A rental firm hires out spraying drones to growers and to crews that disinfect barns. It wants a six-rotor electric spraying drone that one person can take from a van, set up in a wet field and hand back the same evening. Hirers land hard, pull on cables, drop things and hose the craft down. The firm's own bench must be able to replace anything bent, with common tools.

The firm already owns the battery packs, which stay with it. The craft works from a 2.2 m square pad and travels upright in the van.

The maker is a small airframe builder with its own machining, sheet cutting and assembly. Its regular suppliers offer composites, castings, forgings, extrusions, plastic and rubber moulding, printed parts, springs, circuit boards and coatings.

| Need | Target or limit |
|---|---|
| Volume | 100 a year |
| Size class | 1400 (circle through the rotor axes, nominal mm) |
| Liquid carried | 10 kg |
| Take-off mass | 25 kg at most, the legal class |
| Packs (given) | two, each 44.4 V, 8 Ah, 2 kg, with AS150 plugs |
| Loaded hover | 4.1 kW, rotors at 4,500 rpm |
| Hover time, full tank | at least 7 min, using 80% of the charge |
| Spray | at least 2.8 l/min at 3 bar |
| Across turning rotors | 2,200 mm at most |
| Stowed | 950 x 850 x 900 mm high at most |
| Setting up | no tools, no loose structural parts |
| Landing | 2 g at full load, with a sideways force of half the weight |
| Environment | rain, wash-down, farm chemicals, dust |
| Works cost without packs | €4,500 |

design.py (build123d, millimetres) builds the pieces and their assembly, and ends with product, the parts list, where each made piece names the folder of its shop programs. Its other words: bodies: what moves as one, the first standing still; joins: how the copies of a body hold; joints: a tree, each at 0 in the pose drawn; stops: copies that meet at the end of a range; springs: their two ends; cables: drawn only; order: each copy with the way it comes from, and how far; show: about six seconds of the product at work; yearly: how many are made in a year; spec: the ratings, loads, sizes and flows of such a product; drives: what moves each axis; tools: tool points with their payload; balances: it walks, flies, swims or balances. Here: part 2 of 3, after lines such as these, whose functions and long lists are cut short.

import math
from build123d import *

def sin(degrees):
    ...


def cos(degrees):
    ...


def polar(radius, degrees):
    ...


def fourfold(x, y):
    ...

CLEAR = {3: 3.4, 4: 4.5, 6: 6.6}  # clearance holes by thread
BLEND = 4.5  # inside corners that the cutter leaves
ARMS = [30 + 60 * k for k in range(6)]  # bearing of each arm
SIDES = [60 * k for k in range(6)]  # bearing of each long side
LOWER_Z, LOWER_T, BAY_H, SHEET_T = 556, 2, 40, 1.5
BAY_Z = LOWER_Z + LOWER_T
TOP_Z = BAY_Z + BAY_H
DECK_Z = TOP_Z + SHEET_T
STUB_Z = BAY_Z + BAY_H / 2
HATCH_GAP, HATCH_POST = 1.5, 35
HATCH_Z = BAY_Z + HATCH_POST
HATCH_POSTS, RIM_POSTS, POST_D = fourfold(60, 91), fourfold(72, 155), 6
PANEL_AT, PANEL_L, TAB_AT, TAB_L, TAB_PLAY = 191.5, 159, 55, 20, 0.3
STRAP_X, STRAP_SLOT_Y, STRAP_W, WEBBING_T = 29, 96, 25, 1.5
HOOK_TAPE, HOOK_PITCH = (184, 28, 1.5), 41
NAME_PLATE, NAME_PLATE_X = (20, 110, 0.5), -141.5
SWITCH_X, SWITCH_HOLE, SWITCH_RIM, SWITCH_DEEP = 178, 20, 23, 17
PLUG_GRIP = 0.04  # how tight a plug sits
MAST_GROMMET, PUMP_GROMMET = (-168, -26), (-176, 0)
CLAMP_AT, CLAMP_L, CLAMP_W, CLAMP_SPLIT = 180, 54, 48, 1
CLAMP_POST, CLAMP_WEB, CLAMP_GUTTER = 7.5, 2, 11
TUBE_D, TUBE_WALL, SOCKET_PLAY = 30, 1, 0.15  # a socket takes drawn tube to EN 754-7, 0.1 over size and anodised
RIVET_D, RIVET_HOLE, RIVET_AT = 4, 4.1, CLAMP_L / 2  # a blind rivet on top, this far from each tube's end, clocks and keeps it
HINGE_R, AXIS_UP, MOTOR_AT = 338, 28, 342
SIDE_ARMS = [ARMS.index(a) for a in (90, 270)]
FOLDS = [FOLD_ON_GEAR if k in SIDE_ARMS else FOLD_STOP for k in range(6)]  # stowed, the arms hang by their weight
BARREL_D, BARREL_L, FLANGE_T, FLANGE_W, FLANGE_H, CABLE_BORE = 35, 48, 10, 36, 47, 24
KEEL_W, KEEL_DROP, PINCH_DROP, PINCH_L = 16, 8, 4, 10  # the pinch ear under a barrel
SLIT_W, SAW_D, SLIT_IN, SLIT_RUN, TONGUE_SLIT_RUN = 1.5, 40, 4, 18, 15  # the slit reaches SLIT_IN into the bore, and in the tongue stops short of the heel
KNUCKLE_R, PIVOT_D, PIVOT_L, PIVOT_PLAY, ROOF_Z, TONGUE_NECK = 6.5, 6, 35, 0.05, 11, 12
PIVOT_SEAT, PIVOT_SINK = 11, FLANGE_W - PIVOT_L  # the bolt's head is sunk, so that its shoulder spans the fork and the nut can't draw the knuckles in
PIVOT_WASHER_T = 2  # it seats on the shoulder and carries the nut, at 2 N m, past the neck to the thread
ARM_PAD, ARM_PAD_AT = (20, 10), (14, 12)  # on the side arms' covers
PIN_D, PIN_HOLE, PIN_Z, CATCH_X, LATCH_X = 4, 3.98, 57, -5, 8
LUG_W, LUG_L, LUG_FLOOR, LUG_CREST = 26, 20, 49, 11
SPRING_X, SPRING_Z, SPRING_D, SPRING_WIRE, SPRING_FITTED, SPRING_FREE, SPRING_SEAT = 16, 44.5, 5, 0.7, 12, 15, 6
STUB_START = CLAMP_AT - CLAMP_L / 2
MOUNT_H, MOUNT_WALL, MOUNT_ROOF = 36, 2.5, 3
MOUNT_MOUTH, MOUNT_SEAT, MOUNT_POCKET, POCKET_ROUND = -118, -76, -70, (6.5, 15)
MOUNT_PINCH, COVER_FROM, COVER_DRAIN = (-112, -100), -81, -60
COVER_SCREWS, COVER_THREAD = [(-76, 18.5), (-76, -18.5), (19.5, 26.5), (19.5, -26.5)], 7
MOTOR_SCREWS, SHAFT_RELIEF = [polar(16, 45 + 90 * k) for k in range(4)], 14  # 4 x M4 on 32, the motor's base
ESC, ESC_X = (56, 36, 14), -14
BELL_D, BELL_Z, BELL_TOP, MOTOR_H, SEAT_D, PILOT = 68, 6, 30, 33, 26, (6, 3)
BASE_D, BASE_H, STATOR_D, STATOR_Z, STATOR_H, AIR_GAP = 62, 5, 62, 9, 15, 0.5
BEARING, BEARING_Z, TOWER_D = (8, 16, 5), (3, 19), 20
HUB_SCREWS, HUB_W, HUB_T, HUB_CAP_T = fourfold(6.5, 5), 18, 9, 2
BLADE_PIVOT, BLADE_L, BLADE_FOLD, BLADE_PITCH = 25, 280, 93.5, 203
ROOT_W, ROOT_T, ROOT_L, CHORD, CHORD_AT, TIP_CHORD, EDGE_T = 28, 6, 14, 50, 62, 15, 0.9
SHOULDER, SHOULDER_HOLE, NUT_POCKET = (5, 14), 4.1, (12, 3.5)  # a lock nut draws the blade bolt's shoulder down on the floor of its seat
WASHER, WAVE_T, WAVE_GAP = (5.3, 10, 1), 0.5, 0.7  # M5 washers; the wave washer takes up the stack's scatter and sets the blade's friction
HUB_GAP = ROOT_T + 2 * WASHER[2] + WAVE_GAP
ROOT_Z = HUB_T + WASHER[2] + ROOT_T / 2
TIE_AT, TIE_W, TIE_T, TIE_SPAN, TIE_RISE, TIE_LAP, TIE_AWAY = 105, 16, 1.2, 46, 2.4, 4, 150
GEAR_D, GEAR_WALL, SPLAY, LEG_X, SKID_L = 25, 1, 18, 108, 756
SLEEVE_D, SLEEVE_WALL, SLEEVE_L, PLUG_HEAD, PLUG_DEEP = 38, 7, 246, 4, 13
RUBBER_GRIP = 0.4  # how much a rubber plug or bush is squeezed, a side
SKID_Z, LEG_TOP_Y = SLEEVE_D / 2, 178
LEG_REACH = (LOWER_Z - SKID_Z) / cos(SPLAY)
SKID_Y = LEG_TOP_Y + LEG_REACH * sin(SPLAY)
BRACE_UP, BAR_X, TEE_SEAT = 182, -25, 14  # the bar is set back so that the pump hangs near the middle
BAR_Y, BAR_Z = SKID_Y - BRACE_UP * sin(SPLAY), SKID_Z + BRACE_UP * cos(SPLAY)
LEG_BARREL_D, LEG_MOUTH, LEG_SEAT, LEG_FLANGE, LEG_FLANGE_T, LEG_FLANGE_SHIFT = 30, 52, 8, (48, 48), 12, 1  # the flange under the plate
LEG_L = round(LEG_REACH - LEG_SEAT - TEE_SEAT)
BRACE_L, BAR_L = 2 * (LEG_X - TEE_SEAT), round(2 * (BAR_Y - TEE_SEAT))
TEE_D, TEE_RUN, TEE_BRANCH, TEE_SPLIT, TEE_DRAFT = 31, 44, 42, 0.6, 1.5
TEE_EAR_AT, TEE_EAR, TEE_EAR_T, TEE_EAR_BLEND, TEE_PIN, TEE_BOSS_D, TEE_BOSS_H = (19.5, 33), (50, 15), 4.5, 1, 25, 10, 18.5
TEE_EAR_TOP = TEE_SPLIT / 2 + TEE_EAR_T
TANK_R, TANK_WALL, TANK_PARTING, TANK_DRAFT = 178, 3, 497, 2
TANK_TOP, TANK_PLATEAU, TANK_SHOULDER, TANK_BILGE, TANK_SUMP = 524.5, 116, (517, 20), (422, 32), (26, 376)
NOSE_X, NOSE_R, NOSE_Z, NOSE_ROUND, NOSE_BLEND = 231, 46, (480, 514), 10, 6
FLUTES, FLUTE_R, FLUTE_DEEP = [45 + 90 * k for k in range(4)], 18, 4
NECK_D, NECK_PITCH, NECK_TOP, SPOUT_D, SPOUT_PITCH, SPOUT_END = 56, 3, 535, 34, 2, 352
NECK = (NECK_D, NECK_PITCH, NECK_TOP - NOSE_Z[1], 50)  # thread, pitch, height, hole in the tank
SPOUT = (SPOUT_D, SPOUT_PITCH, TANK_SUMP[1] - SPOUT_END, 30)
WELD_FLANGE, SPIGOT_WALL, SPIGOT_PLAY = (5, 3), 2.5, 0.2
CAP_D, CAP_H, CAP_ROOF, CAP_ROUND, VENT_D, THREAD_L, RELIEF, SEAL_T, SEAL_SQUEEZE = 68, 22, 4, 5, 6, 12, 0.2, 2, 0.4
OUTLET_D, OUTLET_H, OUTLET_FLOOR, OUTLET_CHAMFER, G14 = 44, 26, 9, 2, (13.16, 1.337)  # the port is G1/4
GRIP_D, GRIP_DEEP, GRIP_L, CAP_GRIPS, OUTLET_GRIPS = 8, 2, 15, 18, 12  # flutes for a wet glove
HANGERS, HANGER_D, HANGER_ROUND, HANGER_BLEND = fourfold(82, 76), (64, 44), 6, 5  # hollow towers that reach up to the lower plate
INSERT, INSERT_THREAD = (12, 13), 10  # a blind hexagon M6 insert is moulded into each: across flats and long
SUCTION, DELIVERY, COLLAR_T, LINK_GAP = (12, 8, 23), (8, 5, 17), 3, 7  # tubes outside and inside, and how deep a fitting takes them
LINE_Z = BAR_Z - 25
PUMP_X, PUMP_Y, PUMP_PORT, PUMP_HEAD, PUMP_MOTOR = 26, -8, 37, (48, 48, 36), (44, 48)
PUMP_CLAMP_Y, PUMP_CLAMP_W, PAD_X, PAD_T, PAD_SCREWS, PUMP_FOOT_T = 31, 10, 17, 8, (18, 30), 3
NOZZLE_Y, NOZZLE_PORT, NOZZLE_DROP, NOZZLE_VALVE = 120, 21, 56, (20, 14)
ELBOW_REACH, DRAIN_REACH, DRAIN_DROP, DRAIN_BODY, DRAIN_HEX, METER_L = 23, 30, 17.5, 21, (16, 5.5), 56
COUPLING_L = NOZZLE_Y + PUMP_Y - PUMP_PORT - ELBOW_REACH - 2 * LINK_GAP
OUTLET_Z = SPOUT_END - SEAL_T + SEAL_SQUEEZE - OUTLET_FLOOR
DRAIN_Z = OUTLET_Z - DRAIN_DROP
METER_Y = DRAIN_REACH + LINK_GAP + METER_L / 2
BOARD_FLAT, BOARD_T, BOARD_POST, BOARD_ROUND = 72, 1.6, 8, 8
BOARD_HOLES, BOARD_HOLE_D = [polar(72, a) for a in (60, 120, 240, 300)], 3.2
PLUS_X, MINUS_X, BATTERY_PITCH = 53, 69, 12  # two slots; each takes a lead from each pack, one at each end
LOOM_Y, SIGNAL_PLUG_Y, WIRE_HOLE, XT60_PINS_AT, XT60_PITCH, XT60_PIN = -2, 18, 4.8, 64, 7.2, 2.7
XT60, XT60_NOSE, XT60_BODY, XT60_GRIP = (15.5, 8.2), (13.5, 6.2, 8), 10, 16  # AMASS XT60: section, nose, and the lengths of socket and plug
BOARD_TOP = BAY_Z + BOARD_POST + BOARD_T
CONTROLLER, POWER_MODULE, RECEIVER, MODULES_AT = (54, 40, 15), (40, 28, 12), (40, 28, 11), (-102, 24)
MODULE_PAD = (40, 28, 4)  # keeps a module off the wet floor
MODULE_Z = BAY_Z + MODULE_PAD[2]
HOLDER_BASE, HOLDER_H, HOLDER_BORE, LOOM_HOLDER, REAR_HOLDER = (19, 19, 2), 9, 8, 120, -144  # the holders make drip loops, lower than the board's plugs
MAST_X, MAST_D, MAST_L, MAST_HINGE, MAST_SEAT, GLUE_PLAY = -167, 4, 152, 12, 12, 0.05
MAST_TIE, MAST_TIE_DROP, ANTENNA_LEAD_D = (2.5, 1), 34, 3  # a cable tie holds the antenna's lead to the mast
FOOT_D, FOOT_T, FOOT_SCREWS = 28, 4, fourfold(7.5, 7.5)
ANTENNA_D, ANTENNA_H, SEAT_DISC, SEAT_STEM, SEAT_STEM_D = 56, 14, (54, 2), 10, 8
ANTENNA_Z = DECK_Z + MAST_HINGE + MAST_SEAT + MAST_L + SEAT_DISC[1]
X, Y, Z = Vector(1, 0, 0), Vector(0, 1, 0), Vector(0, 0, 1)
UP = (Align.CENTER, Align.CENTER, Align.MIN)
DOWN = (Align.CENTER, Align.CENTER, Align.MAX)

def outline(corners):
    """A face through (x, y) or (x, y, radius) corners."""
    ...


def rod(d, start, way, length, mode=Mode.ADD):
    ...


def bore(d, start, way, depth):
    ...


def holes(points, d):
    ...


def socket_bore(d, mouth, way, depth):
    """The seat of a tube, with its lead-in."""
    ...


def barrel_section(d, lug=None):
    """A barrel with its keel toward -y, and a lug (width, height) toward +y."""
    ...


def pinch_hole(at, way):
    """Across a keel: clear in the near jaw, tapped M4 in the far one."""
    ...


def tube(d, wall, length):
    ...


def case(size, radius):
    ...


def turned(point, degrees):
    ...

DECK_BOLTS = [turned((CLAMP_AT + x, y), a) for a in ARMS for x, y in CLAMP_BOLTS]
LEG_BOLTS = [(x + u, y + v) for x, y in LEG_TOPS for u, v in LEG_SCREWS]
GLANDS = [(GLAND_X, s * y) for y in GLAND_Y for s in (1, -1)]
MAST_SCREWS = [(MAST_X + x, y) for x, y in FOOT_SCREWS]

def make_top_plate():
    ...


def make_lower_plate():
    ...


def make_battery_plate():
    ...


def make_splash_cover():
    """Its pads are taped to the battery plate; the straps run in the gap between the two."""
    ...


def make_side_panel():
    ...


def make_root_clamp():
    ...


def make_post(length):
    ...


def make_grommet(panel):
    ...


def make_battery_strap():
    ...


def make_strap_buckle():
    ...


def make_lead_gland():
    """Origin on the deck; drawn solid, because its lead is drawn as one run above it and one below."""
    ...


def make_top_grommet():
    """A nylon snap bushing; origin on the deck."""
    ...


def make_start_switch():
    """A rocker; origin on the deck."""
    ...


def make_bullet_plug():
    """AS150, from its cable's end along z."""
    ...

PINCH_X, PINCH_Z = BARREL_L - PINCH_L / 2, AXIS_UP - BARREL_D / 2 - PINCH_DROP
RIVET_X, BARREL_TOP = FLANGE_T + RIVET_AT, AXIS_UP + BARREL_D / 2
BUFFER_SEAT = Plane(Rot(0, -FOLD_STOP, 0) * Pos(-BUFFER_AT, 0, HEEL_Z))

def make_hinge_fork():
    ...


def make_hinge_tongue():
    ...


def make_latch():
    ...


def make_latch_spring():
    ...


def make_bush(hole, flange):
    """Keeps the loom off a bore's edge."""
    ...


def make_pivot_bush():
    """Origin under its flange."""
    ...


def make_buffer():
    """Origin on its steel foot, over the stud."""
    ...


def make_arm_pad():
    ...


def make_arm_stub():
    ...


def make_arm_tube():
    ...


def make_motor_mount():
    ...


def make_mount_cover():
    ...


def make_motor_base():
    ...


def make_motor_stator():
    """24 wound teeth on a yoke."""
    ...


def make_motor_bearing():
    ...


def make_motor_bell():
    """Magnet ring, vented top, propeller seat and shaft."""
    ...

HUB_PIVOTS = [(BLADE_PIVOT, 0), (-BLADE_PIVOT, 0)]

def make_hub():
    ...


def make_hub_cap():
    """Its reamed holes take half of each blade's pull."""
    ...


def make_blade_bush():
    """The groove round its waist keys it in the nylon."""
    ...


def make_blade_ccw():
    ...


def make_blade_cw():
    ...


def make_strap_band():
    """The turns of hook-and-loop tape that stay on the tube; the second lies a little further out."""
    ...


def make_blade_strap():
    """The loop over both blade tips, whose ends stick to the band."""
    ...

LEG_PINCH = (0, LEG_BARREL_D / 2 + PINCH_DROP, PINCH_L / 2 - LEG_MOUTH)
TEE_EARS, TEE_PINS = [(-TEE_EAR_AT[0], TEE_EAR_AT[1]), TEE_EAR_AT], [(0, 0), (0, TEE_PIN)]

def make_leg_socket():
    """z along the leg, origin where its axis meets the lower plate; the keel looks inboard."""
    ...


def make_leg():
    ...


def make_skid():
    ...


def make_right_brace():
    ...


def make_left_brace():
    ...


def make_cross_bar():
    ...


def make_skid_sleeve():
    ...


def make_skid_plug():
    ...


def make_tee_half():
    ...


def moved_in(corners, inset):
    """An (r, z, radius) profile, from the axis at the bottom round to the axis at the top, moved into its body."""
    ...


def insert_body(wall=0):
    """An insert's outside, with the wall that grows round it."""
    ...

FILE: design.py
def tank_body(inset=0):
    """The tank as a solid, inset from its skin."""
    def drawn(radius, z):
        return radius - abs(z - TANK_PARTING) * sin(TANK_DRAFT)

    (top, top_r), (low, low_r) = TANK_SHOULDER, TANK_BILGE
    bowl = [(0, TANK_SUMP[1]), (*TANK_SUMP, 12), (drawn(TANK_R, low), low, low_r), (TANK_R, TANK_PARTING),
            (drawn(TANK_R, top), top, top_r - 2), (TANK_PLATEAU, TANK_TOP, 40), (0, TANK_TOP)]
    with BuildPart() as nose:
        with BuildSketch(Plane.XY.offset(TANK_PARTING)) as plan:
            with Locations((NOSE_X - NOSE_R, 0)):
                SlotCenterToCenter(2 * NOSE_R, 2 * (NOSE_R - inset))
        extrude(plan.sketch, NOSE_Z[1] - TANK_PARTING - inset, taper=TANK_DRAFT)
        extrude(plan.sketch, NOSE_Z[0] - TANK_PARTING + inset, taper=TANK_DRAFT)
        fillet(nose.edges().group_by(Axis.Z)[0] + nose.edges().group_by(Axis.Z)[-1], NOSE_ROUND - inset)
    with BuildPart() as hanger:
        with BuildSketch(Plane.XZ):
            add(outline(moved_in([(0, TANK_PARTING), (HANGER_D[0] / 2, TANK_PARTING), (HANGER_D[1] / 2, LOWER_Z, HANGER_ROUND), (0, LOWER_Z)], inset)))
        revolve(axis=Axis.Z)
        add(Pos(0, 0, LOWER_Z) * insert_body(inset), mode=Mode.SUBTRACT)
    with BuildPart() as p:
        with BuildSketch(Plane.XZ):
            add(outline(moved_in(bowl, inset)))
        revolve(axis=Axis.Z)
        with Locations(*[polar(TANK_R + FLUTE_R - FLUTE_DEEP, a) for a in FLUTES]):
            Cylinder(FLUTE_R + inset, 2 * NECK_TOP, mode=Mode.SUBTRACT)
        add(nose.part)
        fillet(p.edges().sort_by_distance((TANK_R, 0, NOSE_Z[0]))[0], NOSE_BLEND + inset)
        with Locations(*HANGERS):
            add(hanger.part)
        fillet([e for e in p.edges(Select.NEW) if e.center().Z < TANK_TOP + 1], HANGER_BLEND + inset)
    return p.part


TANK_HOLES = [(NECK[3], (NOSE_X, 0, NOSE_Z[1]), -Z), (SPOUT[3], (0, 0, TANK_SUMP[1]), Z)]


def make_tank():
    with BuildPart() as p:
        add(tank_body())
        add(tank_body(TANK_WALL), mode=Mode.SUBTRACT)
        for d, at, way in TANK_HOLES:
            bore(d, at, way, 2 * TANK_WALL)
    return p.part


def neck_sizes(d, pitch, height, hole):
    """Diameters of flange, relief, spigot and bore, and the thread's length."""
    return d + 2 * WELD_FLANGE[0], d - 1.4 * pitch, hole - SPIGOT_PLAY, hole - 2 * SPIGOT_WALL, height - WELD_FLANGE[1] - 1.5 * pitch


def make_neck(d, pitch, height, hole):
    """Origin on the face that is welded."""
    flange, relief, spigot, inside, length = neck_sizes(d, pitch, height, hole)
    with BuildPart() as p:
        Cylinder(relief / 2, height, align=UP)
        Cylinder(flange / 2, WELD_FLANGE[1], align=UP)
        Cylinder(spigot / 2, TANK_WALL, align=DOWN)
        rod(d, Z * height, -Z, length)
        chamfer(p.edges().sort_by(Axis.Z)[-1], pitch / 2)
        bore(inside, Z * height, -Z, height + TANK_WALL)
    return p.part


def make_filler_neck():
    return make_neck(*NECK)


def make_spout():
    return make_neck(*SPOUT)


def grip_flutes(d, count):
    """The centres of a cap's flutes."""
    return [polar((d + GRIP_D) / 2 - GRIP_DEEP, 360 * k / count) for k in range(count)]


def make_filler_cap():
    """Origin on the roof's underside; the seal lies in the thread's relief."""
    relief, thread_end = (NECK_D + RELIEF) / 2, CAP_ROOF - CAP_H + THREAD_L
    with BuildPart() as p:
        with BuildSketch(Plane.XZ):
            add(outline([(VENT_D / 2, 0), (relief, 0), (relief, thread_end), (NECK_D / 2, thread_end), (NECK_D / 2, CAP_ROOF - CAP_H), (CAP_D / 2, CAP_ROOF - CAP_H), (CAP_D / 2, CAP_ROOF, CAP_ROUND), (VENT_D / 2, CAP_ROOF)]))
        revolve(axis=Axis.Z)
        for x, y in grip_flutes(CAP_D, CAP_GRIPS):
            bore(GRIP_D, (x, y, CAP_ROOF), -Z, GRIP_L)
    return p.part


def make_vent_valve():
    """A duckbill that lets air in and no liquid out; its bead sits under the cap's roof."""
    waist = VENT_D / 2 + RUBBER_GRIP / 2
    with BuildPart() as p:
        with BuildSketch(Plane.XZ):
            add(outline([(1.5, CAP_ROOF + 1), (4.5, CAP_ROOF + 1), (4.5, CAP_ROOF), (waist, CAP_ROOF), (waist, 0), (waist + 0.6, 0), (1.8, -8), (1, -8), (1.5, 0)]))
        revolve(axis=Axis.Z)
    return p.part


def make_outlet_cap():
    with BuildPart() as p:
        Cylinder(OUTLET_D / 2, OUTLET_H, align=UP)
        chamfer(p.edges().sort_by(Axis.Z)[0], OUTLET_CHAMFER)
        bore(SPOUT_D, (0, 0, OUTLET_FLOOR), Z, OUTLET_H)
        bore(SPOUT_D + RELIEF, (0, 0, OUTLET_FLOOR), Z, OUTLET_H - OUTLET_FLOOR - THREAD_L)
        bore(G14[0], (0, 0, 0), Z, OUTLET_FLOOR)
        for x, y in grip_flutes(OUTLET_D, OUTLET_GRIPS):
            bore(GRIP_D, (x, y, 0), Z, GRIP_L)
    return p.part


def make_cap_seal():
    return tube(NECK_D, 6, SEAL_T)


def make_strainer():
    """A rubber washer that carries a mesh thimble."""
    with BuildPart() as p:
        add(tube(SPOUT_D, 8.5, SEAL_T))
        rod(20, (0, 0, SEAL_T), Z, 20)
        bore(18, (0, 0, SEAL_T), Z, 19)
        for way in (X, Y):
            for z in (8, 15):
                bore(5, way * -10 + Z * z, way, 20)
    return p.part


def make_tank_insert():
    """Blind, so that the tank stays tight. Drawn without the grooves round it that the melt fills"""
    with BuildPart() as p:
        add(insert_body())
        bore(6, (0, 0, 0), -Z, INSERT_THREAD)
    return p.part


# ---------------------------------------------------------------- spray circuit
def port(size, way, reach, collar=0, origin=(0, 0, 0)):
    """A push-in port for a tube of that size, its mouth at reach; a separate collar makes up the last of it."""
    rod(size[0] + 7, origin, way, reach - collar)


def port_bore(size, way, reach, origin=(0, 0, 0)):
    bore(size[0], Vector(origin) + way * reach, -way, size[2])
    bore(size[1], Vector(origin) + way * 2, way, reach - 2)


def make_elbow():
    with BuildPart() as p:
        Cylinder(DELIVERY[0] + 1, DELIVERY[0] + 9)
        for way in (Y, -X):
            port(DELIVERY, way, ELBOW_REACH - 4, COLLAR_T, way * 4)
        Cylinder(4, DELIVERY[0], mode=Mode.SUBTRACT)
        for way in (Y, -X):
            port_bore(DELIVERY, way, ELBOW_REACH)
    return p.part


def make_check_valve():
    with BuildPart() as p:
        rod(DELIVERY[0] + 8, (0, COLLAR_T - COUPLING_L / 2, 0), Y, COUPLING_L - 2 * COLLAR_T)
        bore(DELIVERY[1], Y * -2, Y, 4)
        for way in (Y, -Y):
            port_bore(DELIVERY, way, COUPLING_L / 2)
    return p.part


def make_collar():
    return tube(DELIVERY[0] + 8, 4, COLLAR_T)


def make_drain_elbow():
    """G1/4 to 12 mm tube; origin on the seat of its hexagon."""
    centre = Vector(0, 0, -DRAIN_DROP)
    with BuildPart() as p:
        with BuildSketch():
            RegularPolygon(DRAIN_HEX[0] / 2, 6, major_radius=False)
        extrude(amount=-DRAIN_HEX[1])
        rod(G14[0], (0, 0, 0), Z, 7)
        rod(DRAIN_BODY, Z * -DRAIN_HEX[1], -Z, DRAIN_DROP + DRAIN_BODY / 2 - DRAIN_HEX[1])
        port(SUCTION, Y, DRAIN_REACH, origin=centre)
        port_bore(SUCTION, Y, DRAIN_REACH, centre)
        bore(SUCTION[1] + 1.5, centre - Z * 5, Z, DRAIN_DROP + 12)
    return p.part


def make_flow_meter():
    with BuildPart() as p:
        rod(SUCTION[0] + 7, (0, -METER_L / 2, 0), Y, METER_L)
        with Locations((5, 0, 0)):
            Cylinder(16, 22)
        bore(SUCTION[1], Y * -2, Y, 4)
        for way in (Y, -Y):
            port_bore(SUCTION, way, METER_L / 2)
    return p.part


def make_suction_hose():
    start, end = Vector(0, METER_Y + METER_L / 2, DRAIN_Z), Vector(PUMP_X, PUMP_Y + PUMP_PORT, LINE_Z)
    turn = end + Y * (start.Y - end.Y)
    bight = (start + turn) / 2 + Y * (start - turn).length / 2
    with BuildPart() as p:
        with BuildLine() as path:
            Line(start - Y * SUCTION[2], start)
            ThreePointArc(start, bight, turn)
            Line(turn, end - Y * SUCTION[2])
        with BuildSketch(Plane(start - Y * SUCTION[2], z_dir=Y)):
            Circle(SUCTION[0] / 2)
            Circle(SUCTION[1] / 2, mode=Mode.SUBTRACT)
        sweep(path=path.wire())
    return p.part


def make_hose(size, between):
    """A straight tube between two mouths that far apart."""
    return tube(size[0], (size[0] - size[1]) / 2, between + 2 * size[2])


def make_pump():
    """Head below, motor above, foot toward -x; origin between the ports."""
    head_top, foot, bar = PUMP_HEAD[2] - 22, BAR_X + PAD_X - PUMP_X, BAR_Z - LINE_Z
    with BuildPart() as p:
        with BuildSketch(Plane.XY.offset(head_top)):
            RectangleRounded(*PUMP_HEAD[:2], 9)
        extrude(amount=-PUMP_HEAD[2])
        rod(PUMP_MOTOR[0], (0, 0, head_top), Z, PUMP_MOTOR[1])
        fillet(p.edges().sort_by(Axis.Z)[-1], 6)
        rod(30, (0, 0, head_top - PUMP_HEAD[2]), -Z, 8)
        for x, y in fourfold(17, 17):
            rod(6, (x, y, head_top - PUMP_HEAD[2]), -Z, 2)
        with Locations((foot, 0, bar + sum(PAD_SCREWS) / 2)):
            Box(PUMP_FOOT_T, 2 * PUMP_CLAMP_Y + PUMP_CLAMP_W, 24, align=(Align.MIN, Align.CENTER, Align.CENTER))
            Box(-foot - PUMP_MOTOR[0] / 2 + 6, 22, 14, align=(Align.MIN, Align.CENTER, Align.CENTER))
        for y in (-PUMP_CLAMP_Y, PUMP_CLAMP_Y):
            for z in PAD_SCREWS:
                bore(CLEAR[4], (foot, y, bar + z), X, PUMP_FOOT_T)
        port(SUCTION, Y, PUMP_PORT)
        port(DELIVERY, -Y, PUMP_PORT)
        Cylinder(14, 12, mode=Mode.SUBTRACT)
        port_bore(SUCTION, Y, PUMP_PORT)
        port_bore(DELIVERY, -Y, PUMP_PORT)
    return p.part


PUMP_PINCH = (-LEG_BARREL_D / 2 - PINCH_DROP, 0, 0)


def pump_clamp_side():
    with BuildSketch(mode=Mode.PRIVATE) as s:
        add(Rot(0, 0, -90) * barrel_section(LEG_BARREL_D))
        add(outline([(PAD_X - PAD_T, -LEG_BARREL_D / 2 + 3), (PAD_X, -4, 3), (PAD_X, PAD_SCREWS[1] + 5, 1), (PAD_X - PAD_T, PAD_SCREWS[1] + 5, 1)]))
        fillet(s.vertices().sort_by_distance((PAD_X - PAD_T, LEG_BARREL_D / 2 - 3))[0], BLEND)
    return s.sketch


def make_pump_clamp():
    """The bar runs along y through its origin; the pad looks to +x."""
    with BuildPart() as p:
        with BuildSketch(Plane.XZ):
            add(pump_clamp_side())
            Rectangle(GEAR_D, SLIT_W, align=(Align.MAX, Align.CENTER), mode=Mode.SUBTRACT)
        extrude(amount=PUMP_CLAMP_W / 2, both=True)
        socket_bore(GEAR_D, Y * (-PUMP_CLAMP_W / 2), Y, PUMP_CLAMP_W)
        for z in PAD_SCREWS:
            bore(4, (PAD_X, 0, z), -X, PAD_T + 2)
        pinch_hole(PUMP_PINCH, Z)
    return p.part


def make_nozzle(ways):
    """A flat-fan nozzle on a clip for the 25 mm bar, with its diaphragm anti-drip valve toward -x and a push-in port each of these ways."""
    centre = Vector(0, 0, LINE_Z - BAR_Z)
    with BuildPart() as p:
        rod(TEE_D, (0, -9, 0), Y, 18)
        Box(18, 18, NOZZLE_DROP - 20, align=DOWN)
        rod(15, (0, 0, 20 - NOZZLE_DROP), -Z, 6)
        rod(20, (0, 0, 14 - NOZZLE_DROP), -Z, 9)
        rod(10, (0, 0, 5 - NOZZLE_DROP), -Z, 5)
        rod(NOZZLE_VALVE[0], centre - X * 9, -X, NOZZLE_VALVE[1])
        for way in ways:
            port(DELIVERY, way, NOZZLE_PORT - 9, origin=centre + way * 9)
        bore(GEAR_D, (0, -9, 0), Y, 18)
        bore(7, centre + Z * 4, -Z, NOZZLE_DROP + centre.Z + 1)
        for way in ways:
            port_bore(DELIVERY, way, NOZZLE_PORT, centre)
        bore(1.3, centre, -Z, NOZZLE_DROP)
    return p.part


# ---------------------------------------------------------------- electronics and mast
BOARD_OUTLINE = [(*polar(BOARD_FLAT / cos(30), a), BOARD_ROUND) for a in SIDES]


def make_power_board():
    with BuildPart() as p:
        with BuildSketch():
            add(outline(BOARD_OUTLINE))
            holes(BOARD_HOLES, BOARD_HOLE_D)
            with Locations((PLUS_X, 0), (MINUS_X, 0)):
                SlotCenterToCenter(BATTERY_PITCH, WIRE_HOLE, rotation=90, mode=Mode.SUBTRACT)
            holes([turned((XT60_PINS_AT, LOOM_Y + s * XT60_PITCH / 2), a) for a in ARMS for s in (-1, 1)], XT60_PIN)
        extrude(amount=BOARD_T)
    return p.part


def xt60_nose(more=0):
    """Two cut corners key it."""
    with BuildSketch(mode=Mode.PRIVATE) as s:
        Rectangle(XT60_NOSE[0] + more, XT60_NOSE[1] + more)
        chamfer(s.vertices().group_by(Axis.X)[0], 2)
    return s.sketch


def make_motor_socket():
    with BuildPart() as p:
        Box(*XT60, XT60_BODY, align=DOWN)
        extrude(xt60_nose(), XT60_NOSE[2])
    return p.part


def make_motor_plug():
    with BuildPart() as p:
        Box(*XT60, XT60_GRIP, align=UP)
        chamfer(p.edges().filter_by(Axis.Z).group_by(Axis.X)[0], 2.5)
        extrude(xt60_nose(-PLUG_GRIP), XT60_NOSE[2], mode=Mode.SUBTRACT)
    return p.part


def make_cable_holder():
    """An adhesive foot, a stem, and a tie round the cable, which runs along x."""
    with BuildPart() as p:
        add(case(HOLDER_BASE, 2))
        Box(5, 5, HOLDER_H - HOLDER_BORE / 2, align=UP)
        rod(HOLDER_BORE + 2.4, (-1.8, 0, HOLDER_H), X, 3.6)
        bore(HOLDER_BORE, (-3, 0, HOLDER_H), X, 6)
    return p.part


def make_mast_foot():
    """Origin on the deck. The fork's back holds the mast upright, its floor holds it level."""
    with BuildPart() as p:
        Cylinder(FOOT_D / 2, FOOT_T, align=UP)
        Box(12, 10, MAST_HINGE + 5, align=UP)
        with Locations((4, 0, MAST_HINGE - 4)):
            Box(12, 4.2, MAST_HINGE, align=(Align.MAX, Align.CENTER, Align.MIN), mode=Mode.SUBTRACT)
        rod(3, (0, -5, MAST_HINGE), Y, 10)
        for x, y in FOOT_SCREWS:
            bore(3, (x, y, 0), Z, FOOT_T)
    return p.part


def make_mast_collar():
    """Origin on the foot's pin."""
    with BuildPart() as p:
        rod(8, (0, -2, 0), Y, 4)
        Box(8, 4, 8, align=UP)
        rod(10, (0, 0, 7), Z, 17)
        bore(3.1, (0, -2, 0), Y, 4)
        bore(MAST_D + GLUE_PLAY, (0, 0, MAST_SEAT), Z, 12)
    return p.part


def make_mast():
    with BuildPart() as p:
        Cylinder(MAST_D / 2, MAST_L, align=UP)
    return p.part


def make_mast_tie():
    """Round the mast and the lead that lies on its +x side."""
    (width, t), span = MAST_TIE, (MAST_D + ANTENNA_LEAD_D) / 2
    with BuildPart() as p:
        with BuildSketch():
            with Locations((span / 2, 0)):
                SlotCenterToCenter(span, MAST_D + 2 * t)
                SlotCenterToCenter(span, MAST_D, mode=Mode.SUBTRACT)
        extrude(amount=width / 2, both=True)
        with Locations((-MAST_D / 2, 0, 0)):
            Box(3.5, 4.5, 4.5, align=(Align.MAX, Align.CENTER, Align.CENTER))
    return p.part


def make_antenna_seat():
    with BuildPart() as p:
        Cylinder(SEAT_DISC[0] / 2, SEAT_DISC[1], align=DOWN)
        Cylinder(SEAT_STEM_D / 2, SEAT_STEM + SEAT_DISC[1], align=DOWN)
        bore(MAST_D + GLUE_PLAY, (0, 0, -SEAT_DISC[1]), -Z, SEAT_STEM)
    return p.part


def make_antenna():
    with BuildPart() as p:
        with BuildSketch(Plane.XZ):
            add(outline([(0, 0), (ANTENNA_D / 2, 0, 1), (ANTENNA_D / 2, ANTENNA_H - 3, 6), (8, ANTENNA_H, 30), (0, ANTENNA_H)]))
        revolve(axis=Axis.Z)
    return p.part


# ---------------------------------------------------------------- standard parts
def hexagon_socket(key, top, depth):
    with BuildSketch(Plane.XY.offset(top), mode=Mode.PRIVATE) as s:
        RegularPolygon(key / 2, 6, major_radius=False)
    extrude(s.sketch, -depth, mode=Mode.SUBTRACT)


def make_cap_screw(d, length):
    head, key = {3: (5.5, 2.5), 4: (7, 3)}[d]
    with BuildPart() as p:
        Cylinder(head / 2, d, align=UP)
        chamfer(p.edges().sort_by(Axis.Z)[-1], d / 10)
        Cylinder(d / 2, length, align=DOWN)
        hexagon_socket(key, d, 0.55 * d)
    return p.part


def make_button_screw(d, length):
    head, key = {3: (5.7, 2), 4: (7.6, 2.5), 6: (10.5, 4)}[d]
    with BuildPart() as p:
        Cylinder(head / 2, 0.55 * d, align=UP)
        fillet(p.edges().sort_by(Axis.Z)[-1], 0.45 * d)
        Cylinder(d / 2, length, align=DOWN)
        hexagon_socket(key, 0.55 * d, 0.35 * d)
    return p.part


SHOULDER_SCREWS = {5: (4, 0.7, 8, 2), 6: (5, 0.8, 9.5, 2.4)}  # by shoulder: thread, pitch, length below the shoulder, and the neck's part of it


def make_shoulder_screw(d, length):
    (head, height, key), (size, pitch, below, neck) = {5: (9, 4, 2.5), 6: (10, 4.5, 3)}[d], SHOULDER_SCREWS[d]
    with BuildPart() as p:
        Cylinder(head / 2, height, align=UP)
        chamfer(p.edges().sort_by(Axis.Z)[-1], 0.4)
        Cylinder(d / 2 - 0.01, length, align=DOWN)
        rod(size - 1.4 * pitch, Z * -length, -Z, neck)
        rod(size, Z * (-length - neck), -Z, below - neck)
        hexagon_socket(key, height, height / 2)
    return p.part


def make_blind_rivet(wall):
    """As set through that wall and the tube inside it; body and mandrel are drawn as one"""
    r, back = RIVET_D / 2, -wall - TUBE_WALL
    with BuildPart() as p:
        with BuildSketch(Plane.XZ):
            add(outline([(0, 0.5), (1.2, 0.5), (1.2, 1.7), (3, 1.5, 4), (4.2, 0.6), (4.2, 0), (r, 0), (r, back - 0.1), (2.9, back - 1, 1), (r, back - RIVET_D, 1), (0, back - RIVET_D)]))
        revolve(axis=Axis.Z)
    return p.part


def make_lock_nut(d):
    flats, hexagon, height = {3: (5.5, 2.4, 4), 4: (7, 3.2, 5), 5: (8, 4.7, 6.2)}[d]
    with BuildPart() as p:
        with BuildSketch():
            RegularPolygon(flats / 2, 6, major_radius=False)
        extrude(amount=hexagon)
        Cylinder(0.47 * flats, height, align=UP)
        bore(d, (0, 0, 0), Z, height)
    return p.part


def make_washer(thickness=WASHER[2]):
    return tube(WASHER[1], (WASHER[1] - WASHER[0]) / 2, thickness)


def make_dowel(length):
    with BuildPart() as p:
        Cylinder(PIN_D / 2, length, align=UP)
        chamfer(p.edges().filter_by(GeomType.CIRCLE), 0.4)
    return p.part


# ---------------------------------------------------------------- places
def aimed(origin, way):
    """A place whose z axis points that way."""
    return Location(Plane(origin, z_dir=way))


def spots(points, z, way=Z):
    return [aimed((x, y, z), way) for x, y in points]


def each(frames, *places):
    return [frame * place for frame in frames for place in places]


RAYS = [Rot(0, 0, a) for a in ARMS]
HINGES = each(RAYS, Pos(HINGE_R, 0, STUB_Z - AXIS_UP))
OUTERS = [hinge * Rot(0, fold, 0) for hinge, fold in zip(HINGES, FOLDS)]
LATCHES = each(OUTERS, Pos(LATCH_X, 0, PIN_Z))
MOUNTS = each(OUTERS, Pos(MOTOR_AT, 0, AXIS_UP))
MOTORS = each(MOUNTS, Pos(0, 0, MOUNT_H / 2))
HUBS = each(MOTORS, Pos(0, 0, MOTOR_H) * Rot(0, 0, 90))
BLADE_FOLDS = (BLADE_FOLD, -BLADE_FOLD)
BLADES = each(HUBS, *[Rot(0, 0, 180 * k) * Pos(BLADE_PIVOT, 0, ROOT_Z) * Rot(0, 0, fold) for k, fold in enumerate(BLADE_FOLDS)])
TIES = each(OUTERS, Pos(TIE_AT, 0, AXIS_UP))
TIE_COLOURS, SHADES = ["Black", "Green", "Black", "Yellow", "Blue", "Blue"], {"Black": "black", "Green": "#1e8040", "Yellow": "#c8b810", "Blue": "#18308c"}

GEARS = [Rot(0, 0, a) * Pos(0, -SKID_Y, SKID_Z) * Rot(-SPLAY, 0, 0) for a in (0, 180)]
LEG_LINES = each(GEARS, Pos(-LEG_X, 0, 0), Pos(LEG_X, 0, 0))
LEG_SOCKETS = each(LEG_LINES, Pos(0, 0, LEG_REACH))
BAR_ENDS = [Pos(BAR_X, -BAR_Y, BAR_Z), Pos(BAR_X, BAR_Y, BAR_Z) * Rot(0, 0, 180)]
TEES = (each(LEG_LINES, Rot(90, 0, 0))
        + each(GEARS, *[Location(Plane((s * LEG_X, 0, BRACE_UP), x_dir=Z * s, z_dir=-Y)) for s in (-1, 1)]) + BAR_ENDS)
SKID_ENDS = each(GEARS, aimed((-SKID_L / 2, 0, 0), -X), aimed((SKID_L / 2, 0, 0), X))

PUMP = Pos(PUMP_X, PUMP_Y, LINE_Z)
PUMP_CLAMPS = [Pos(BAR_X, PUMP_Y + s * PUMP_CLAMP_Y, BAR_Z) for s in (-1, 1)]
VALVE_Y = PUMP_Y - PUMP_PORT - LINK_GAP - COUPLING_L / 2
VALVE, ELBOW = Pos(PUMP_X, VALVE_Y, LINE_Z), Pos(PUMP_X, -NOZZLE_Y, LINE_Z)
MOTOR_PLUGS = each(RAYS, Pos(BOARD_FLAT, LOOM_Y, BOARD_TOP + XT60[1] / 2) * Location(Plane.YZ))
MAST_PIVOT = Pos(MAST_X, 0, DECK_Z + MAST_HINGE)
CAP_Z = NECK_TOP + SEAL_T - SEAL_SQUEEZE
# The pack leads' loose ends: where each AS150 begins, and the way it points
RED_ENDS = [((168, 30, 668), (0.1, 0.75, 0.65)), ((192, 6, 640), (0.9, 0.3, -0.3))]
BLACK_ENDS = [((158, 22, 675), (0.05, 0.75, 0.66)), ((190, -4, 628), (0.92, 0.2, -0.33))]

PLACES = {
    "Lower plate": [Pos(0, 0, LOWER_Z)],
    "Top plate": [Pos(0, 0, TOP_Z)],
    "Battery plate": [Pos(0, 0, HATCH_Z)],
    "Splash cover": [Pos(0, 0, HATCH_Z)],
    "Side panel": [Rot(0, 0, a) * Pos(PANEL_AT - SHEET_T / 2, 0, STUB_Z) * Location(Plane.YZ) for a in SIDES],
    "Root clamp": each(RAYS, Pos(CLAMP_AT, 0, STUB_Z) * Rot(180, 0, 0), Pos(CLAMP_AT, 0, STUB_Z)),
    "Deck bolt": spots(DECK_BOLTS, DECK_Z),
    "Deck nut": spots(DECK_BOLTS, LOWER_Z, -Z),
    "Rim post": spots(RIM_POSTS, BAY_Z),
    "Hatch post": spots(HATCH_POSTS, BAY_Z),
    "Board post": spots(BOARD_HOLES, BAY_Z),
    "Post screw, thread lock": spots(RIM_POSTS + HATCH_POSTS, LOWER_Z, -Z) + spots(RIM_POSTS, DECK_Z) + spots(HATCH_POSTS, HATCH_Z + SHEET_T),
    "Board screw, thread lock": spots(BOARD_HOLES, LOWER_Z, -Z) + spots(BOARD_HOLES, BOARD_TOP),
    "Hook tape": [Pos(0, (k - 1.5) * HOOK_PITCH, HATCH_Z + SHEET_T) for k in range(4)],
    "Battery strap": [Pos(s * STRAP_X, 0, HATCH_Z) for s in (-1, 1)],
    "Strap buckle": [Pos(s * STRAP_X, STRAP_SLOT_Y - WEBBING_T / 2, DECK_Z + 7) for s in (-1, 1)],
    "Name plate": [Pos(NAME_PLATE_X, 0, DECK_Z)],
    "Lead gland": spots(GLANDS, DECK_Z),
    "Start switch": [Pos(SWITCH_X, 0, DECK_Z)],
    "Red lead plug": [aimed(*end) for end in RED_ENDS],
    "Black lead plug": [aimed(*end) for end in BLACK_ENDS],
    "Top grommet": spots([MAST_GROMMET], DECK_Z),
    "Lower grommet": spots([PUMP_GROMMET], LOWER_Z),
    "Power board": [Pos(0, 0, BAY_Z + BOARD_POST)],
    "Motor socket": MOTOR_PLUGS,
    "Motor plug": MOTOR_PLUGS,
    "Flight controller": [Pos(0, 0, BOARD_TOP)],
    "Cable holder": each(RAYS, Pos(LOOM_HOLDER, LOOM_Y, BAY_Z)) + [Pos(REAR_HOLDER, y, BAY_Z) for _, y in (PUMP_GROMMET, MAST_GROMMET)],
    "Module pad": [Pos(MODULES_AT[0], s * MODULES_AT[1], BAY_Z) for s in (1, -1)],
    "Power module": [Pos(MODULES_AT[0], MODULES_AT[1], MODULE_Z)],
    "Receiver": [Pos(MODULES_AT[0], -MODULES_AT[1], MODULE_Z)],
    "Mast foot": [Pos(MAST_X, 0, DECK_Z)],
    "Mast screw, thread lock": spots(MAST_SCREWS, TOP_Z, -Z),
    "Mast collar": [MAST_PIVOT],
    "Mast": [MAST_PIVOT * Pos(0, 0, MAST_SEAT)],
    "Mast tie": [Pos(MAST_X, 0, ANTENNA_Z - MAST_TIE_DROP)],
    "Antenna seat": [Pos(MAST_X, 0, ANTENNA_Z)],
    "Satellite antenna": [Pos(MAST_X, 0, ANTENNA_Z)],

    "Arm stub": each(RAYS, Location(Plane((STUB_START, 0, STUB_Z), x_dir=Y, z_dir=X))),
    "Root rivet": each(RAYS, Pos(CLAMP_AT, 0, STUB_Z + TUBE_D / 2 + CLAMP_WEB)),
    "Fork rivet": each(HINGES, Pos(-RIVET_X, 0, BARREL_TOP)),
    "Arm rivet": each(OUTERS, Pos(RIVET_X, 0, BARREL_TOP), Pos(MOTOR_AT + MOUNT_SEAT - RIVET_AT, 0, BARREL_TOP)),
    "Stub bush": each(RAYS, aimed((STUB_START, 0, STUB_Z), -X)),
    "Fork bush": each(HINGES, aimed((-FLANGE_T, 0, AXIS_UP), -X)),
    "Arm bush": each(OUTERS, aimed((FLANGE_T, 0, AXIS_UP), X), aimed((MOTOR_AT + MOUNT_SEAT, 0, AXIS_UP), -X)),
    "Hinge fork": HINGES,
    "Catch pin": each(HINGES, aimed((CATCH_X, -FLANGE_W / 2, PIN_Z), Y)),
    "Fork screw, thread lock": each(HINGES, aimed((-PINCH_X, KEEL_W / 2, PINCH_Z), Y)),
    "Hinge bolt": each(HINGES, aimed((0, FLANGE_W / 2 - PIVOT_SINK, 0), Y)),
    "Hinge washer": each(HINGES, aimed((0, -FLANGE_W / 2, 0), -Y)),
    "Hinge nut": each(HINGES, aimed((0, -FLANGE_W / 2 - PIVOT_WASHER_T, 0), -Y)),
    "Hinge tongue": OUTERS,
    "Pivot bush": each(OUTERS, aimed((0, KEEL_W / 2, 0), Y), aimed((0, -KEEL_W / 2, 0), -Y)),
    "Fold buffer, thread lock": each(OUTERS, BUFFER_SEAT.location),
    "Tongue screw, thread lock": each(OUTERS, aimed((PINCH_X, KEEL_W / 2, PINCH_Z), Y)),
    "Latch": LATCHES,
    "Latch pin": each(LATCHES, aimed((0, -LUG_W / 2, 0), Y)),
    "Latch spring": each(OUTERS, Pos(SPRING_X, 0, SPRING_Z)),
    "Arm tube": each(OUTERS, Location(Plane((FLANGE_T, 0, AXIS_UP), x_dir=Y, z_dir=X))),
    "Motor mount": MOUNTS,
    "Mount screw, thread lock": each(MOUNTS, *[aimed((x, KEEL_W / 2, -BARREL_D / 2 - PINCH_DROP), Y) for x in MOUNT_PINCH]),
    "Mount cover": each(MOUNTS, Pos(0, 0, -MOUNT_H / 2 - SHEET_T)),
    "Cover screw, thread lock": each(MOUNTS, *spots(COVER_SCREWS, -MOUNT_H / 2 - SHEET_T, -Z)),
    "Arm pad": [MOUNTS[k] * Pos(ARM_PAD_AT[0], sin(ARMS[k]) * ARM_PAD_AT[1], -MOUNT_H / 2 - SHEET_T) for k in SIDE_ARMS],
    "Speed controller": each(MOUNTS, Pos(ESC_X, 0, -MOUNT_H / 2)),
    "Motor base": MOTORS,
    "Motor stator": MOTORS,
    "Motor bearing": each(MOTORS, *[Pos(0, 0, z) for z in BEARING_Z]),

    "Motor bell": each(MOTORS, Rot(0, 0, 90)),
    "Motor screw, thread lock": each(MOTORS, *spots(MOTOR_SCREWS, -MOUNT_ROOF, -Z)),
    "Propeller hub": each(HUBS, Pos()),
    "Hub cap": each(HUBS, Pos(0, 0, HUB_T + HUB_GAP)),
    "Hub screw, thread lock": each(HUBS, *spots(HUB_SCREWS, HUB_T + HUB_GAP + HUB_CAP_T)),
    "Blade bolt, thread lock": each(HUBS, *spots(HUB_PIVOTS, HUB_T + HUB_GAP + HUB_CAP_T)),
    "Blade nut": each(HUBS, *spots(HUB_PIVOTS, NUT_POCKET[1], -Z)),
    "Blade washer": each(HUBS, *spots(HUB_PIVOTS, HUB_T), *spots(HUB_PIVOTS, ROOT_Z + ROOT_T / 2)),
    "Blade wave washer": each(HUBS, *spots(HUB_PIVOTS, HUB_T + HUB_GAP - WAVE_GAP)),
    "Blade bush": BLADES,
    "Blade CCW": [at for k, at in enumerate(BLADES) if k // 2 % 2 == 0],
    "Blade CW": [at for k, at in enumerate(BLADES) if k // 2 % 2 == 1],
    **{f"{colour} {part}": [at for at, own in zip(TIES, TIE_COLOURS) if own == colour] for colour in SHADES for part in ("strap band", "blade strap")},

    "Leg socket": LEG_SOCKETS,
    "Leg socket screw, thread lock": spots(LEG_BOLTS, BAY_Z),
    "Leg screw, thread lock": each(LEG_SOCKETS, aimed(Vector(LEG_PINCH) + X * (KEEL_W / 2), X)),
    "Leg": each(LEG_SOCKETS, Pos(0, 0, -LEG_SEAT - LEG_L)),
    "Skid": each(GEARS, Location(Plane((-SKID_L / 2, 0, 0), x_dir=-Z, z_dir=X))),
    "Skid sleeve": each(SKID_ENDS, Pos(0, 0, -SLEEVE_L)),
    "Skid plug": SKID_ENDS,
    **{name: [Location(Plane((-BRACE_L / 2, s * BAR_Y, BAR_Z), x_dir=Y, z_dir=X))] for name, s in (("Right brace", -1), ("Left brace", 1))},
    "Cross bar": [Location(Plane((BAR_X, -BAR_L / 2, BAR_Z), x_dir=X, z_dir=Y))],
    "Tee half": each(TEES, Pos(), Rot(0, 180, 0)),
    "Tee bolt": each(TEES, *spots(TEE_PINS, TEE_BOSS_H)),
    "Tee screw": each(TEES, *spots(TEE_EARS, TEE_EAR_TOP)),
    "Tee bolt nut": each(TEES, *spots(TEE_PINS, -TEE_BOSS_H, -Z)),
    "Tee nut": each(TEES, *spots(TEE_EARS, -TEE_EAR_TOP, -Z)),

    "Tank": [Pos()],
    "Filler neck": [Pos(NOSE_X, 0, NOSE_Z[1])],
    "Spout": [aimed((0, 0, TANK_SUMP[1]), -Z)],
    "Tank insert": spots(HANGERS, LOWER_Z),
    "Tank screw, thread lock": spots(HANGERS, BAY_Z),
    "Filler cap": [Pos(NOSE_X, 0, CAP_Z)],
    "Vent valve": [Pos(NOSE_X, 0, CAP_Z)],
    "Cap seal": [Pos(NOSE_X, 0, CAP_Z - SEAL_T)],
    "Outlet cap": [Pos(0, 0, OUTLET_Z)],
    "Strainer washer": [Pos(0, 0, OUTLET_Z + OUTLET_FLOOR)],
    "Drain elbow": [Pos(0, 0, OUTLET_Z)],
    "Meter tube": [aimed((0, DRAIN_REACH - SUCTION[2], DRAIN_Z), Y)],
    "Flow meter": [Pos(0, METER_Y, DRAIN_Z)],
    "Suction hose": [Pos()],
    "Pump": [PUMP],
    "Pump clamp": PUMP_CLAMPS,
    "Pump clamp screw, thread lock": each(PUMP_CLAMPS, Pos(Vector(PUMP_PINCH) + Z * (KEEL_W / 2))),
    "Pump screw, thread lock": each(PUMP_CLAMPS, *[aimed((PAD_X + PUMP_FOOT_T, 0, z), X) for z in PAD_SCREWS]),
    "Check valve": [VALVE],
    "Valve collar": each([VALVE], *[aimed(way * (COUPLING_L / 2 - COLLAR_T), way) for way in (Y, -Y)]),
    "Elbow": [ELBOW],
    "Elbow collar": each([ELBOW], *[aimed(way * (ELBOW_REACH - COLLAR_T), way) for way in (Y, -X)]),
    "Link tube": [PUMP * aimed(-Y * (PUMP_PORT - DELIVERY[2]), -Y), VALVE * aimed(-Y * (COUPLING_L / 2 - DELIVERY[2]), -Y), ELBOW * aimed(-X * (ELBOW_REACH - DELIVERY[2]), -X)],
    "Feed nozzle": [Pos(BAR_X, -NOZZLE_Y, BAR_Z)],
    "End nozzle": [Pos(BAR_X, NOZZLE_Y, BAR_Z)],
    "Spray tube": [aimed((BAR_X, NOZZLE_PORT - DELIVERY[2] - NOZZLE_Y, LINE_Z), Y)],
}


def placed(name, piece):
    return [at * piece for at in PLACES[name]]


if __name__ == "__main__":
    assembly = Compound(children=[
        *placed("Lower plate", make_lower_plate()),  # Lower plate
        *placed("Top plate", make_top_plate()),  # Top plate
        *placed("Battery plate", make_battery_plate()),  # Battery plate
        *placed("Splash cover", make_splash_cover()),  # Splash cover
        *placed("Side panel", make_side_panel()),  # Side panel
        *placed("Root clamp", make_root_clamp()),  # Root clamp
        *placed("Deck bolt", make_cap_screw(3, 50)),  # Deck bolt
        *placed("Deck nut", make_lock_nut(3)),  # Deck nut
        *placed("Rim post", make_post(BAY_H)),  # Rim post
        *placed("Hatch post", make_post(HATCH_POST)),  # Hatch post
        *placed("Board post", make_post(BOARD_POST)),  # Board post
        *placed("Post screw, thread lock", make_button_screw(3, 8)),  # Post screw, thread lock
        *placed("Board screw, thread lock", make_button_screw(3, 5)),  # Board screw, thread lock
        *placed("Hook tape", case(HOOK_TAPE, 1)),  # Hook tape
        *placed("Battery strap", make_battery_strap()),  # Battery strap
        *placed("Strap buckle", make_strap_buckle()),  # Strap buckle
        *placed("Name plate", case(NAME_PLATE, 1)),  # Name plate
        *placed("Lead gland", make_lead_gland()),  # Lead gland
        *placed("Start switch", make_start_switch()),  # Start switch
        *placed("Red lead plug", make_bullet_plug()),  # Red lead plug
        *placed("Black lead plug", make_bullet_plug()),  # Black lead plug
        *placed("Top grommet", make_top_grommet()),  # Top grommet
        *placed("Lower grommet", make_grommet(LOWER_T)),  # Lower grommet
        *placed("Power board", make_power_board()),  # Power board
        *placed("Motor socket", make_motor_socket()),  # Motor socket
        *placed("Motor plug", make_motor_plug()),  # Motor plug
        *placed("Flight controller", case(CONTROLLER, 4)),  # Flight controller
        *placed("Cable holder", make_cable_holder()),  # Cable holder
        *placed("Module pad", case(MODULE_PAD, 3)),  # Module pad
        *placed("Power module", case(POWER_MODULE, 3)),  # Power module
        *placed("Receiver", case(RECEIVER, 3)),  # Receiver
        *placed("Mast foot", make_mast_foot()),  # Mast foot
        *placed("Mast screw, thread lock", make_button_screw(3, 6)),  # Mast screw, thread lock
        *placed("Mast collar", make_mast_collar()),  # Mast collar
        *placed("Mast", make_mast()),  # Mast
        *placed("Mast tie", make_mast_tie()),  # Mast tie
        *placed("Antenna seat", make_antenna_seat()),  # Antenna seat
        *placed("Satellite antenna", make_antenna()),  # Satellite antenna
        *placed("Arm stub", make_arm_stub()),  # Arm stub
        *placed("Root rivet", make_blind_rivet(CLAMP_WEB)),  # Root rivet
        *placed("Fork rivet", make_blind_rivet((BARREL_D - TUBE_D) / 2)),  # Fork rivet
        *placed("Arm rivet", make_blind_rivet((BARREL_D - TUBE_D) / 2)),  # Arm rivet
        *placed("Stub bush", make_bush(TUBE_D - 2 * TUBE_WALL, TUBE_D)),  # Stub bush
        *placed("Fork bush", make_bush(CABLE_BORE, CABLE_BORE + 3)),  # Fork bush
        *placed("Arm bush", make_bush(CABLE_BORE, CABLE_BORE + 3)),  # Arm bush
        *placed("Hinge fork", make_hinge_fork()),  # Hinge fork
        *placed("Catch pin", make_dowel(FLANGE_W)),  # Catch pin
        *placed("Fork screw, thread lock", make_cap_screw(4, 16)),  # Fork screw, thread lock
        *placed("Hinge bolt", make_shoulder_screw(PIVOT_D, PIVOT_L)),  # Hinge bolt
        *placed("Hinge nut", make_lock_nut(5)),  # Hinge nut
        *placed("Hinge washer", make_washer(PIVOT_WASHER_T)),  # Hinge washer
        *placed("Hinge tongue", make_hinge_tongue()),  # Hinge tongue
        *placed("Pivot bush", make_pivot_bush()),  # Pivot bush
        *placed("Fold buffer, thread lock", make_buffer()),  # Fold buffer, thread lock
        *placed("Tongue screw, thread lock", make_cap_screw(4, 16)),  # Tongue screw, thread lock
        *placed("Latch", make_latch()),  # Latch
        *placed("Latch pin", make_dowel(LUG_W)),  # Latch pin
        *placed("Latch spring", make_latch_spring()),  # Latch spring
        *placed("Arm tube", make_arm_tube()),  # Arm tube
        *placed("Motor mount", make_motor_mount()),  # Motor mount
        *placed("Mount screw, thread lock", make_cap_screw(4, 16)),  # Mount screw, thread lock
        *placed("Mount cover", make_mount_cover()),  # Mount cover
        *placed("Cover screw, thread lock", make_button_screw(3, 6)),  # Cover screw, thread lock
        *placed("Arm pad", make_arm_pad()),  # Arm pad
        *placed("Speed controller", case(ESC, 2)),  # Speed controller
        *placed("Motor base", make_motor_base()),  # Motor base
        *placed("Motor stator", make_motor_stator()),  # Motor stator
        *placed("Motor bearing", make_motor_bearing()),  # Motor bearing
        *placed("Motor bell", make_motor_bell()),  # Motor bell
        *placed("Motor screw, thread lock", make_cap_screw(4, 8)),  # Motor screw, thread lock
        *placed("Propeller hub", make_hub()),  # Propeller hub
        *placed("Hub cap", make_hub_cap()),  # Hub cap
        *placed("Hub screw, thread lock", make_cap_screw(3, 25)),  # Hub screw, thread lock
        *placed("Blade bolt, thread lock", make_shoulder_screw(*SHOULDER)),  # Blade bolt, thread lock
        *placed("Blade nut", make_lock_nut(4)),  # Blade nut
        *placed("Blade washer", make_washer()),  # Blade washer
        *placed("Blade wave washer", make_washer(WAVE_T)),  # Blade wave washer
        *placed("Blade bush", make_blade_bush()),  # Blade bush
        *placed("Blade CCW", make_blade_ccw()),  # Blade CCW
        *placed("Blade CW", make_blade_cw()),  # Blade CW
        *placed("Black strap band", make_strap_band()),  # Black strap band
        *placed("Green strap band", make_strap_band()),  # Green strap band
        *placed("Yellow strap band", make_strap_band()),  # Yellow strap band
        *placed("Blue strap band", make_strap_band()),  # Blue strap band
        *placed("Black blade strap", make_blade_strap()),  # Black blade strap
        *placed("Green blade strap", make_blade_strap()),  # Green blade strap
        *placed("Yellow blade strap", make_blade_strap()),  # Yellow blade strap
        *placed("Blue blade strap", make_blade_strap()),  # Blue blade strap
        *placed("Leg socket", make_leg_socket()),  # Leg socket
        *placed("Leg socket screw, thread lock", make_button_screw(4, 8)),  # Leg socket screw, thread lock
        *placed("Leg screw, thread lock", make_cap_screw(4, 16)),  # Leg screw, thread lock
        *placed("Leg", make_leg()),  # Leg
        *placed("Skid", make_skid()),  # Skid
        *placed("Skid sleeve", make_skid_sleeve()),  # Skid sleeve
        *placed("Skid plug", make_skid_plug()),  # Skid plug
        *placed("Right brace", make_right_brace()),  # Right brace
        *placed("Left brace", make_left_brace()),  # Left brace
        *placed("Cross bar", make_cross_bar()),  # Cross bar
        *placed("Tee half", make_tee_half()),  # Tee half
        *placed("Tee bolt", make_cap_screw(4, 45)),  # Tee bolt
        *placed("Tee bolt nut", make_lock_nut(4)),  # Tee bolt nut
        *placed("Tee screw", make_cap_screw(3, 16)),  # Tee screw
        *placed("Tee nut", make_lock_nut(3)),  # Tee nut
        *placed("Tank", make_tank()),  # Tank
        *placed("Filler neck", make_filler_neck()),  # Filler neck
        *placed("Spout", make_spout()),  # Spout
        *placed("Tank insert", make_tank_insert()),  # Tank insert
        *placed("Tank screw, thread lock", make_button_screw(6, 10)),  # Tank screw, thread lock
        *placed("Filler cap", make_filler_cap()),  # Filler cap
        *placed("Vent valve", make_vent_valve()),  # Vent valve
        *placed("Cap seal", make_cap_seal()),  # Cap seal
        *placed("Outlet cap", make_outlet_cap()),  # Outlet cap
        *placed("Strainer washer", make_strainer()),  # Strainer washer
        *placed("Drain elbow", make_drain_elbow()),  # Drain elbow
        *placed("Meter tube", make_hose(SUCTION, LINK_GAP)),  # Meter tube
        *placed("Flow meter", make_flow_meter()),  # Flow meter
        *placed("Suction hose", make_suction_hose()),  # Suction hose
        *placed("Pump", make_pump()),  # Pump
        *placed("Pump clamp", make_pump_clamp()),  # Pump clamp
        *placed("Pump clamp screw, thread lock", make_cap_screw(4, 16)),  # Pump clamp screw, thread lock
        *placed("Pump screw, thread lock", make_cap_screw(4, 10)),  # Pump screw, thread lock
        *placed("Check valve", make_check_valve()),  # Check valve
        *placed("Valve collar", make_collar()),  # Valve collar
        *placed("Elbow", make_elbow()),  # Elbow
        *placed("Elbow collar", make_collar()),  # Elbow collar
        *placed("Link tube", make_hose(DELIVERY, LINK_GAP)),  # Link tube
        *placed("Feed nozzle", make_nozzle((Y, X))),  # Feed nozzle
        *placed("End nozzle", make_nozzle((-Y,))),  # End nozzle
        *placed("Spray tube", make_hose(DELIVERY, 2 * (NOZZLE_Y - NOZZLE_PORT))),  # Spray tube
    ])


# ---------------------------------------------------------------- product
def copies(piece, k=0, of=1):
    """The names of a piece's copies, or of the k-th of so many equal shares."""
    count = len(PLACES[piece]) // of
    return [f"{piece}-{n + 1}" for n in range(k * count, (k + 1) * count)]


def of_arm(k, *pieces):
    return [name for piece in pieces for name in copies(piece, k, 6)]


def blade(k, side):
    return f"Blade {('CCW', 'CW')[k % 2]}-{k // 2 * 2 + side + 1}"


def strap(k, part):
    return f"{TIE_COLOURS[k]} {part}-{TIE_COLOURS[:k + 1].count(TIE_COLOURS[k])}"


def point(frame, *xyz):
    return [round(v, 3) for v in (frame * Pos(*xyz)).position]


def toward(frame, way):
    return [round(v, 6) for v in (frame * Pos(way)).position - frame.position]


def made(folder, material, finish, **more):
    return {"folder": folder, "material": material, "finish": finish, **more}


def bought(name, material, finish, grams, **more):
    return {"bought": name, "material": material, "finish": finish, "grams": grams, **more}


def screw(name):
    return {"bought": name, "finish": "black stainless steel"}


def thread(d, pitch, start, way, length, male=False):
    return {"male": male, "d": d, "pitch": pitch, "from": list(Vector(start)), "to": list(Vector(start) + way * length)}


def post(length, grams):
    return bought(f"aluminium round spacer M3 x {length}, threaded, outside 6", "aluminium", "black anodised", grams, threads=[thread(3, 0.5, (0, 0, 0), Z, length)])


def shoulder_screw(d, length, grams, grade="stainless", material="stainless steel", finish="stainless steel"):
    size, pitch, below, neck = SHOULDER_SCREWS[d]
    return bought(f"shoulder screw {d} x {length}, M{size}, {grade}", material, finish, grams, threads=[thread(size, pitch, (0, 0, -length - neck), -Z, below - neck, True)])


def hose(size, length):
    return bought(f"polyurethane tube {size[0]} x {size[1]}, {length:.0f} long", "TPU", "clear", round(length * (size[0] ** 2 - size[1] ** 2) * 0.00095, 1), flexible=True)


AL_6061, AL_7075, NYLON, ANODISED = "aluminium 6061-T6", "aluminium 7075-T6", "PA6-GF30", "black anodised"
MOTOR = "brushless outrunner motor 6215, 170 KV, 44.4 V, 45 A, sensorless, hose-proof to IPX5, with sealed bearings"
MAST_BASE, STRAP = "folding antenna mast base with locking collar", "battery strap 25 x 600, hook and loop, with steel buckle"
VALVE_NAME, ELBOW_NAME = "push-in anti-drip check valve, 8 mm tube, opens at 0.5 bar", "push-in union elbow, 8 mm tube"

PIECES = {
    # Plates, panels
    "Lower plate": made("lower_plate", AL_7075, "#262628 anodised"),
    "Top plate": made("top_plate", AL_7075, "#45474c anodised"),
    "Battery plate": made("battery_plate", AL_7075, "#45474c anodised"),
    "Splash cover": made("splash_cover", "ABS", "black plastic"),
    "Side panel": made("side_panel", AL_7075, ANODISED),
    "Root clamp": made("root_clamp", "aluminium 6063-T6", ANODISED),
    "Arm stub": made("arm_stub", AL_6061, ANODISED),
    "Arm tube": made("arm_tube", AL_6061, ANODISED),
    "Hinge fork": made("hinge_fork", AL_6061, ANODISED),
    "Hinge tongue": made("hinge_tongue", AL_6061, ANODISED),
    "Latch": made("latch", AL_7075, ANODISED),
    "Latch spring": made("latch_spring", "stainless steel 304", "stainless steel"),
    "Motor mount": made("motor_mount", AL_6061, ANODISED),
    "Mount cover": made("mount_cover", AL_7075, ANODISED),
    "Propeller hub": made("propeller_hub", AL_7075, ANODISED),
    "Hub cap": made("hub_cap", AL_7075, ANODISED),
    "Blade bush": made("blade_bush", "brass C360", "brass"),
    "Blade CCW": made("blade_ccw", NYLON, "black plastic"),
    "Blade CW": made("blade_cw", NYLON, "black plastic"),
    "Leg socket": made("leg_socket", AL_6061, ANODISED),
    "Leg": made("leg", AL_6061, ANODISED),
    "Skid": made("skid", AL_6061, ANODISED),
    "Right brace": made("right_brace", AL_6061, ANODISED),
    "Left brace": made("left_brace", AL_6061, ANODISED),
    "Cross bar": made("cross_bar", AL_6061, ANODISED),
    "Tee half": made("tee_half", NYLON, "black plastic"),
    "Skid sleeve": made("skid_sleeve", "foam", "black foam"),
    "Tank": made("tank", "HDPE", "#ecece4 plastic"),
    **{name: made(folder, "HDPE", "#ecece4 plastic", threads=[thread(*sizes[:2], Z * sizes[2], -Z, neck_sizes(*sizes)[4], True)])
       for name, folder, sizes in (("Filler neck", "filler_neck", NECK), ("Spout", "spout", SPOUT))},
    "Filler cap": made("filler_cap", "HDPE", "white plastic", threads=[thread(NECK_D, NECK_PITCH, (0, 0, CAP_ROOF - CAP_H), Z, THREAD_L)]),
    "Outlet cap": made("outlet_cap", "HDPE", "white plastic", threads=[thread(SPOUT_D, SPOUT_PITCH, (0, 0, OUTLET_H), -Z, THREAD_L), thread(*G14, (0, 0, 0), Z, OUTLET_FLOOR)]),
    "Cap seal": made("cap_seal", "rubber EPDM", "black rubber"),
    "Pump clamp": made("pump_clamp", AL_6061, ANODISED),
    "Power board": made("power_board", "FR4", "black"),
    "Mast": made("mast", AL_7075, ANODISED),
    "Antenna seat": made("antenna_seat", AL_6061, ANODISED),

    "Motor base": bought(MOTOR, "aluminium", ANODISED, 47, threads=[thread(4, 0.7, (x, y, 0), Z, BASE_H) for x, y in MOTOR_SCREWS]),
    "Motor stator": bought(MOTOR, "copper on silicon steel", "copper", 175),
    "Motor bearing": bought(MOTOR, "steel", "steel", 4),
    "Motor bell": bought(MOTOR, "aluminium and steel", ANODISED, 115, threads=[thread(3, 0.5, (x, y, MOTOR_H), -Z, 7) for x, y in HUB_SCREWS]),
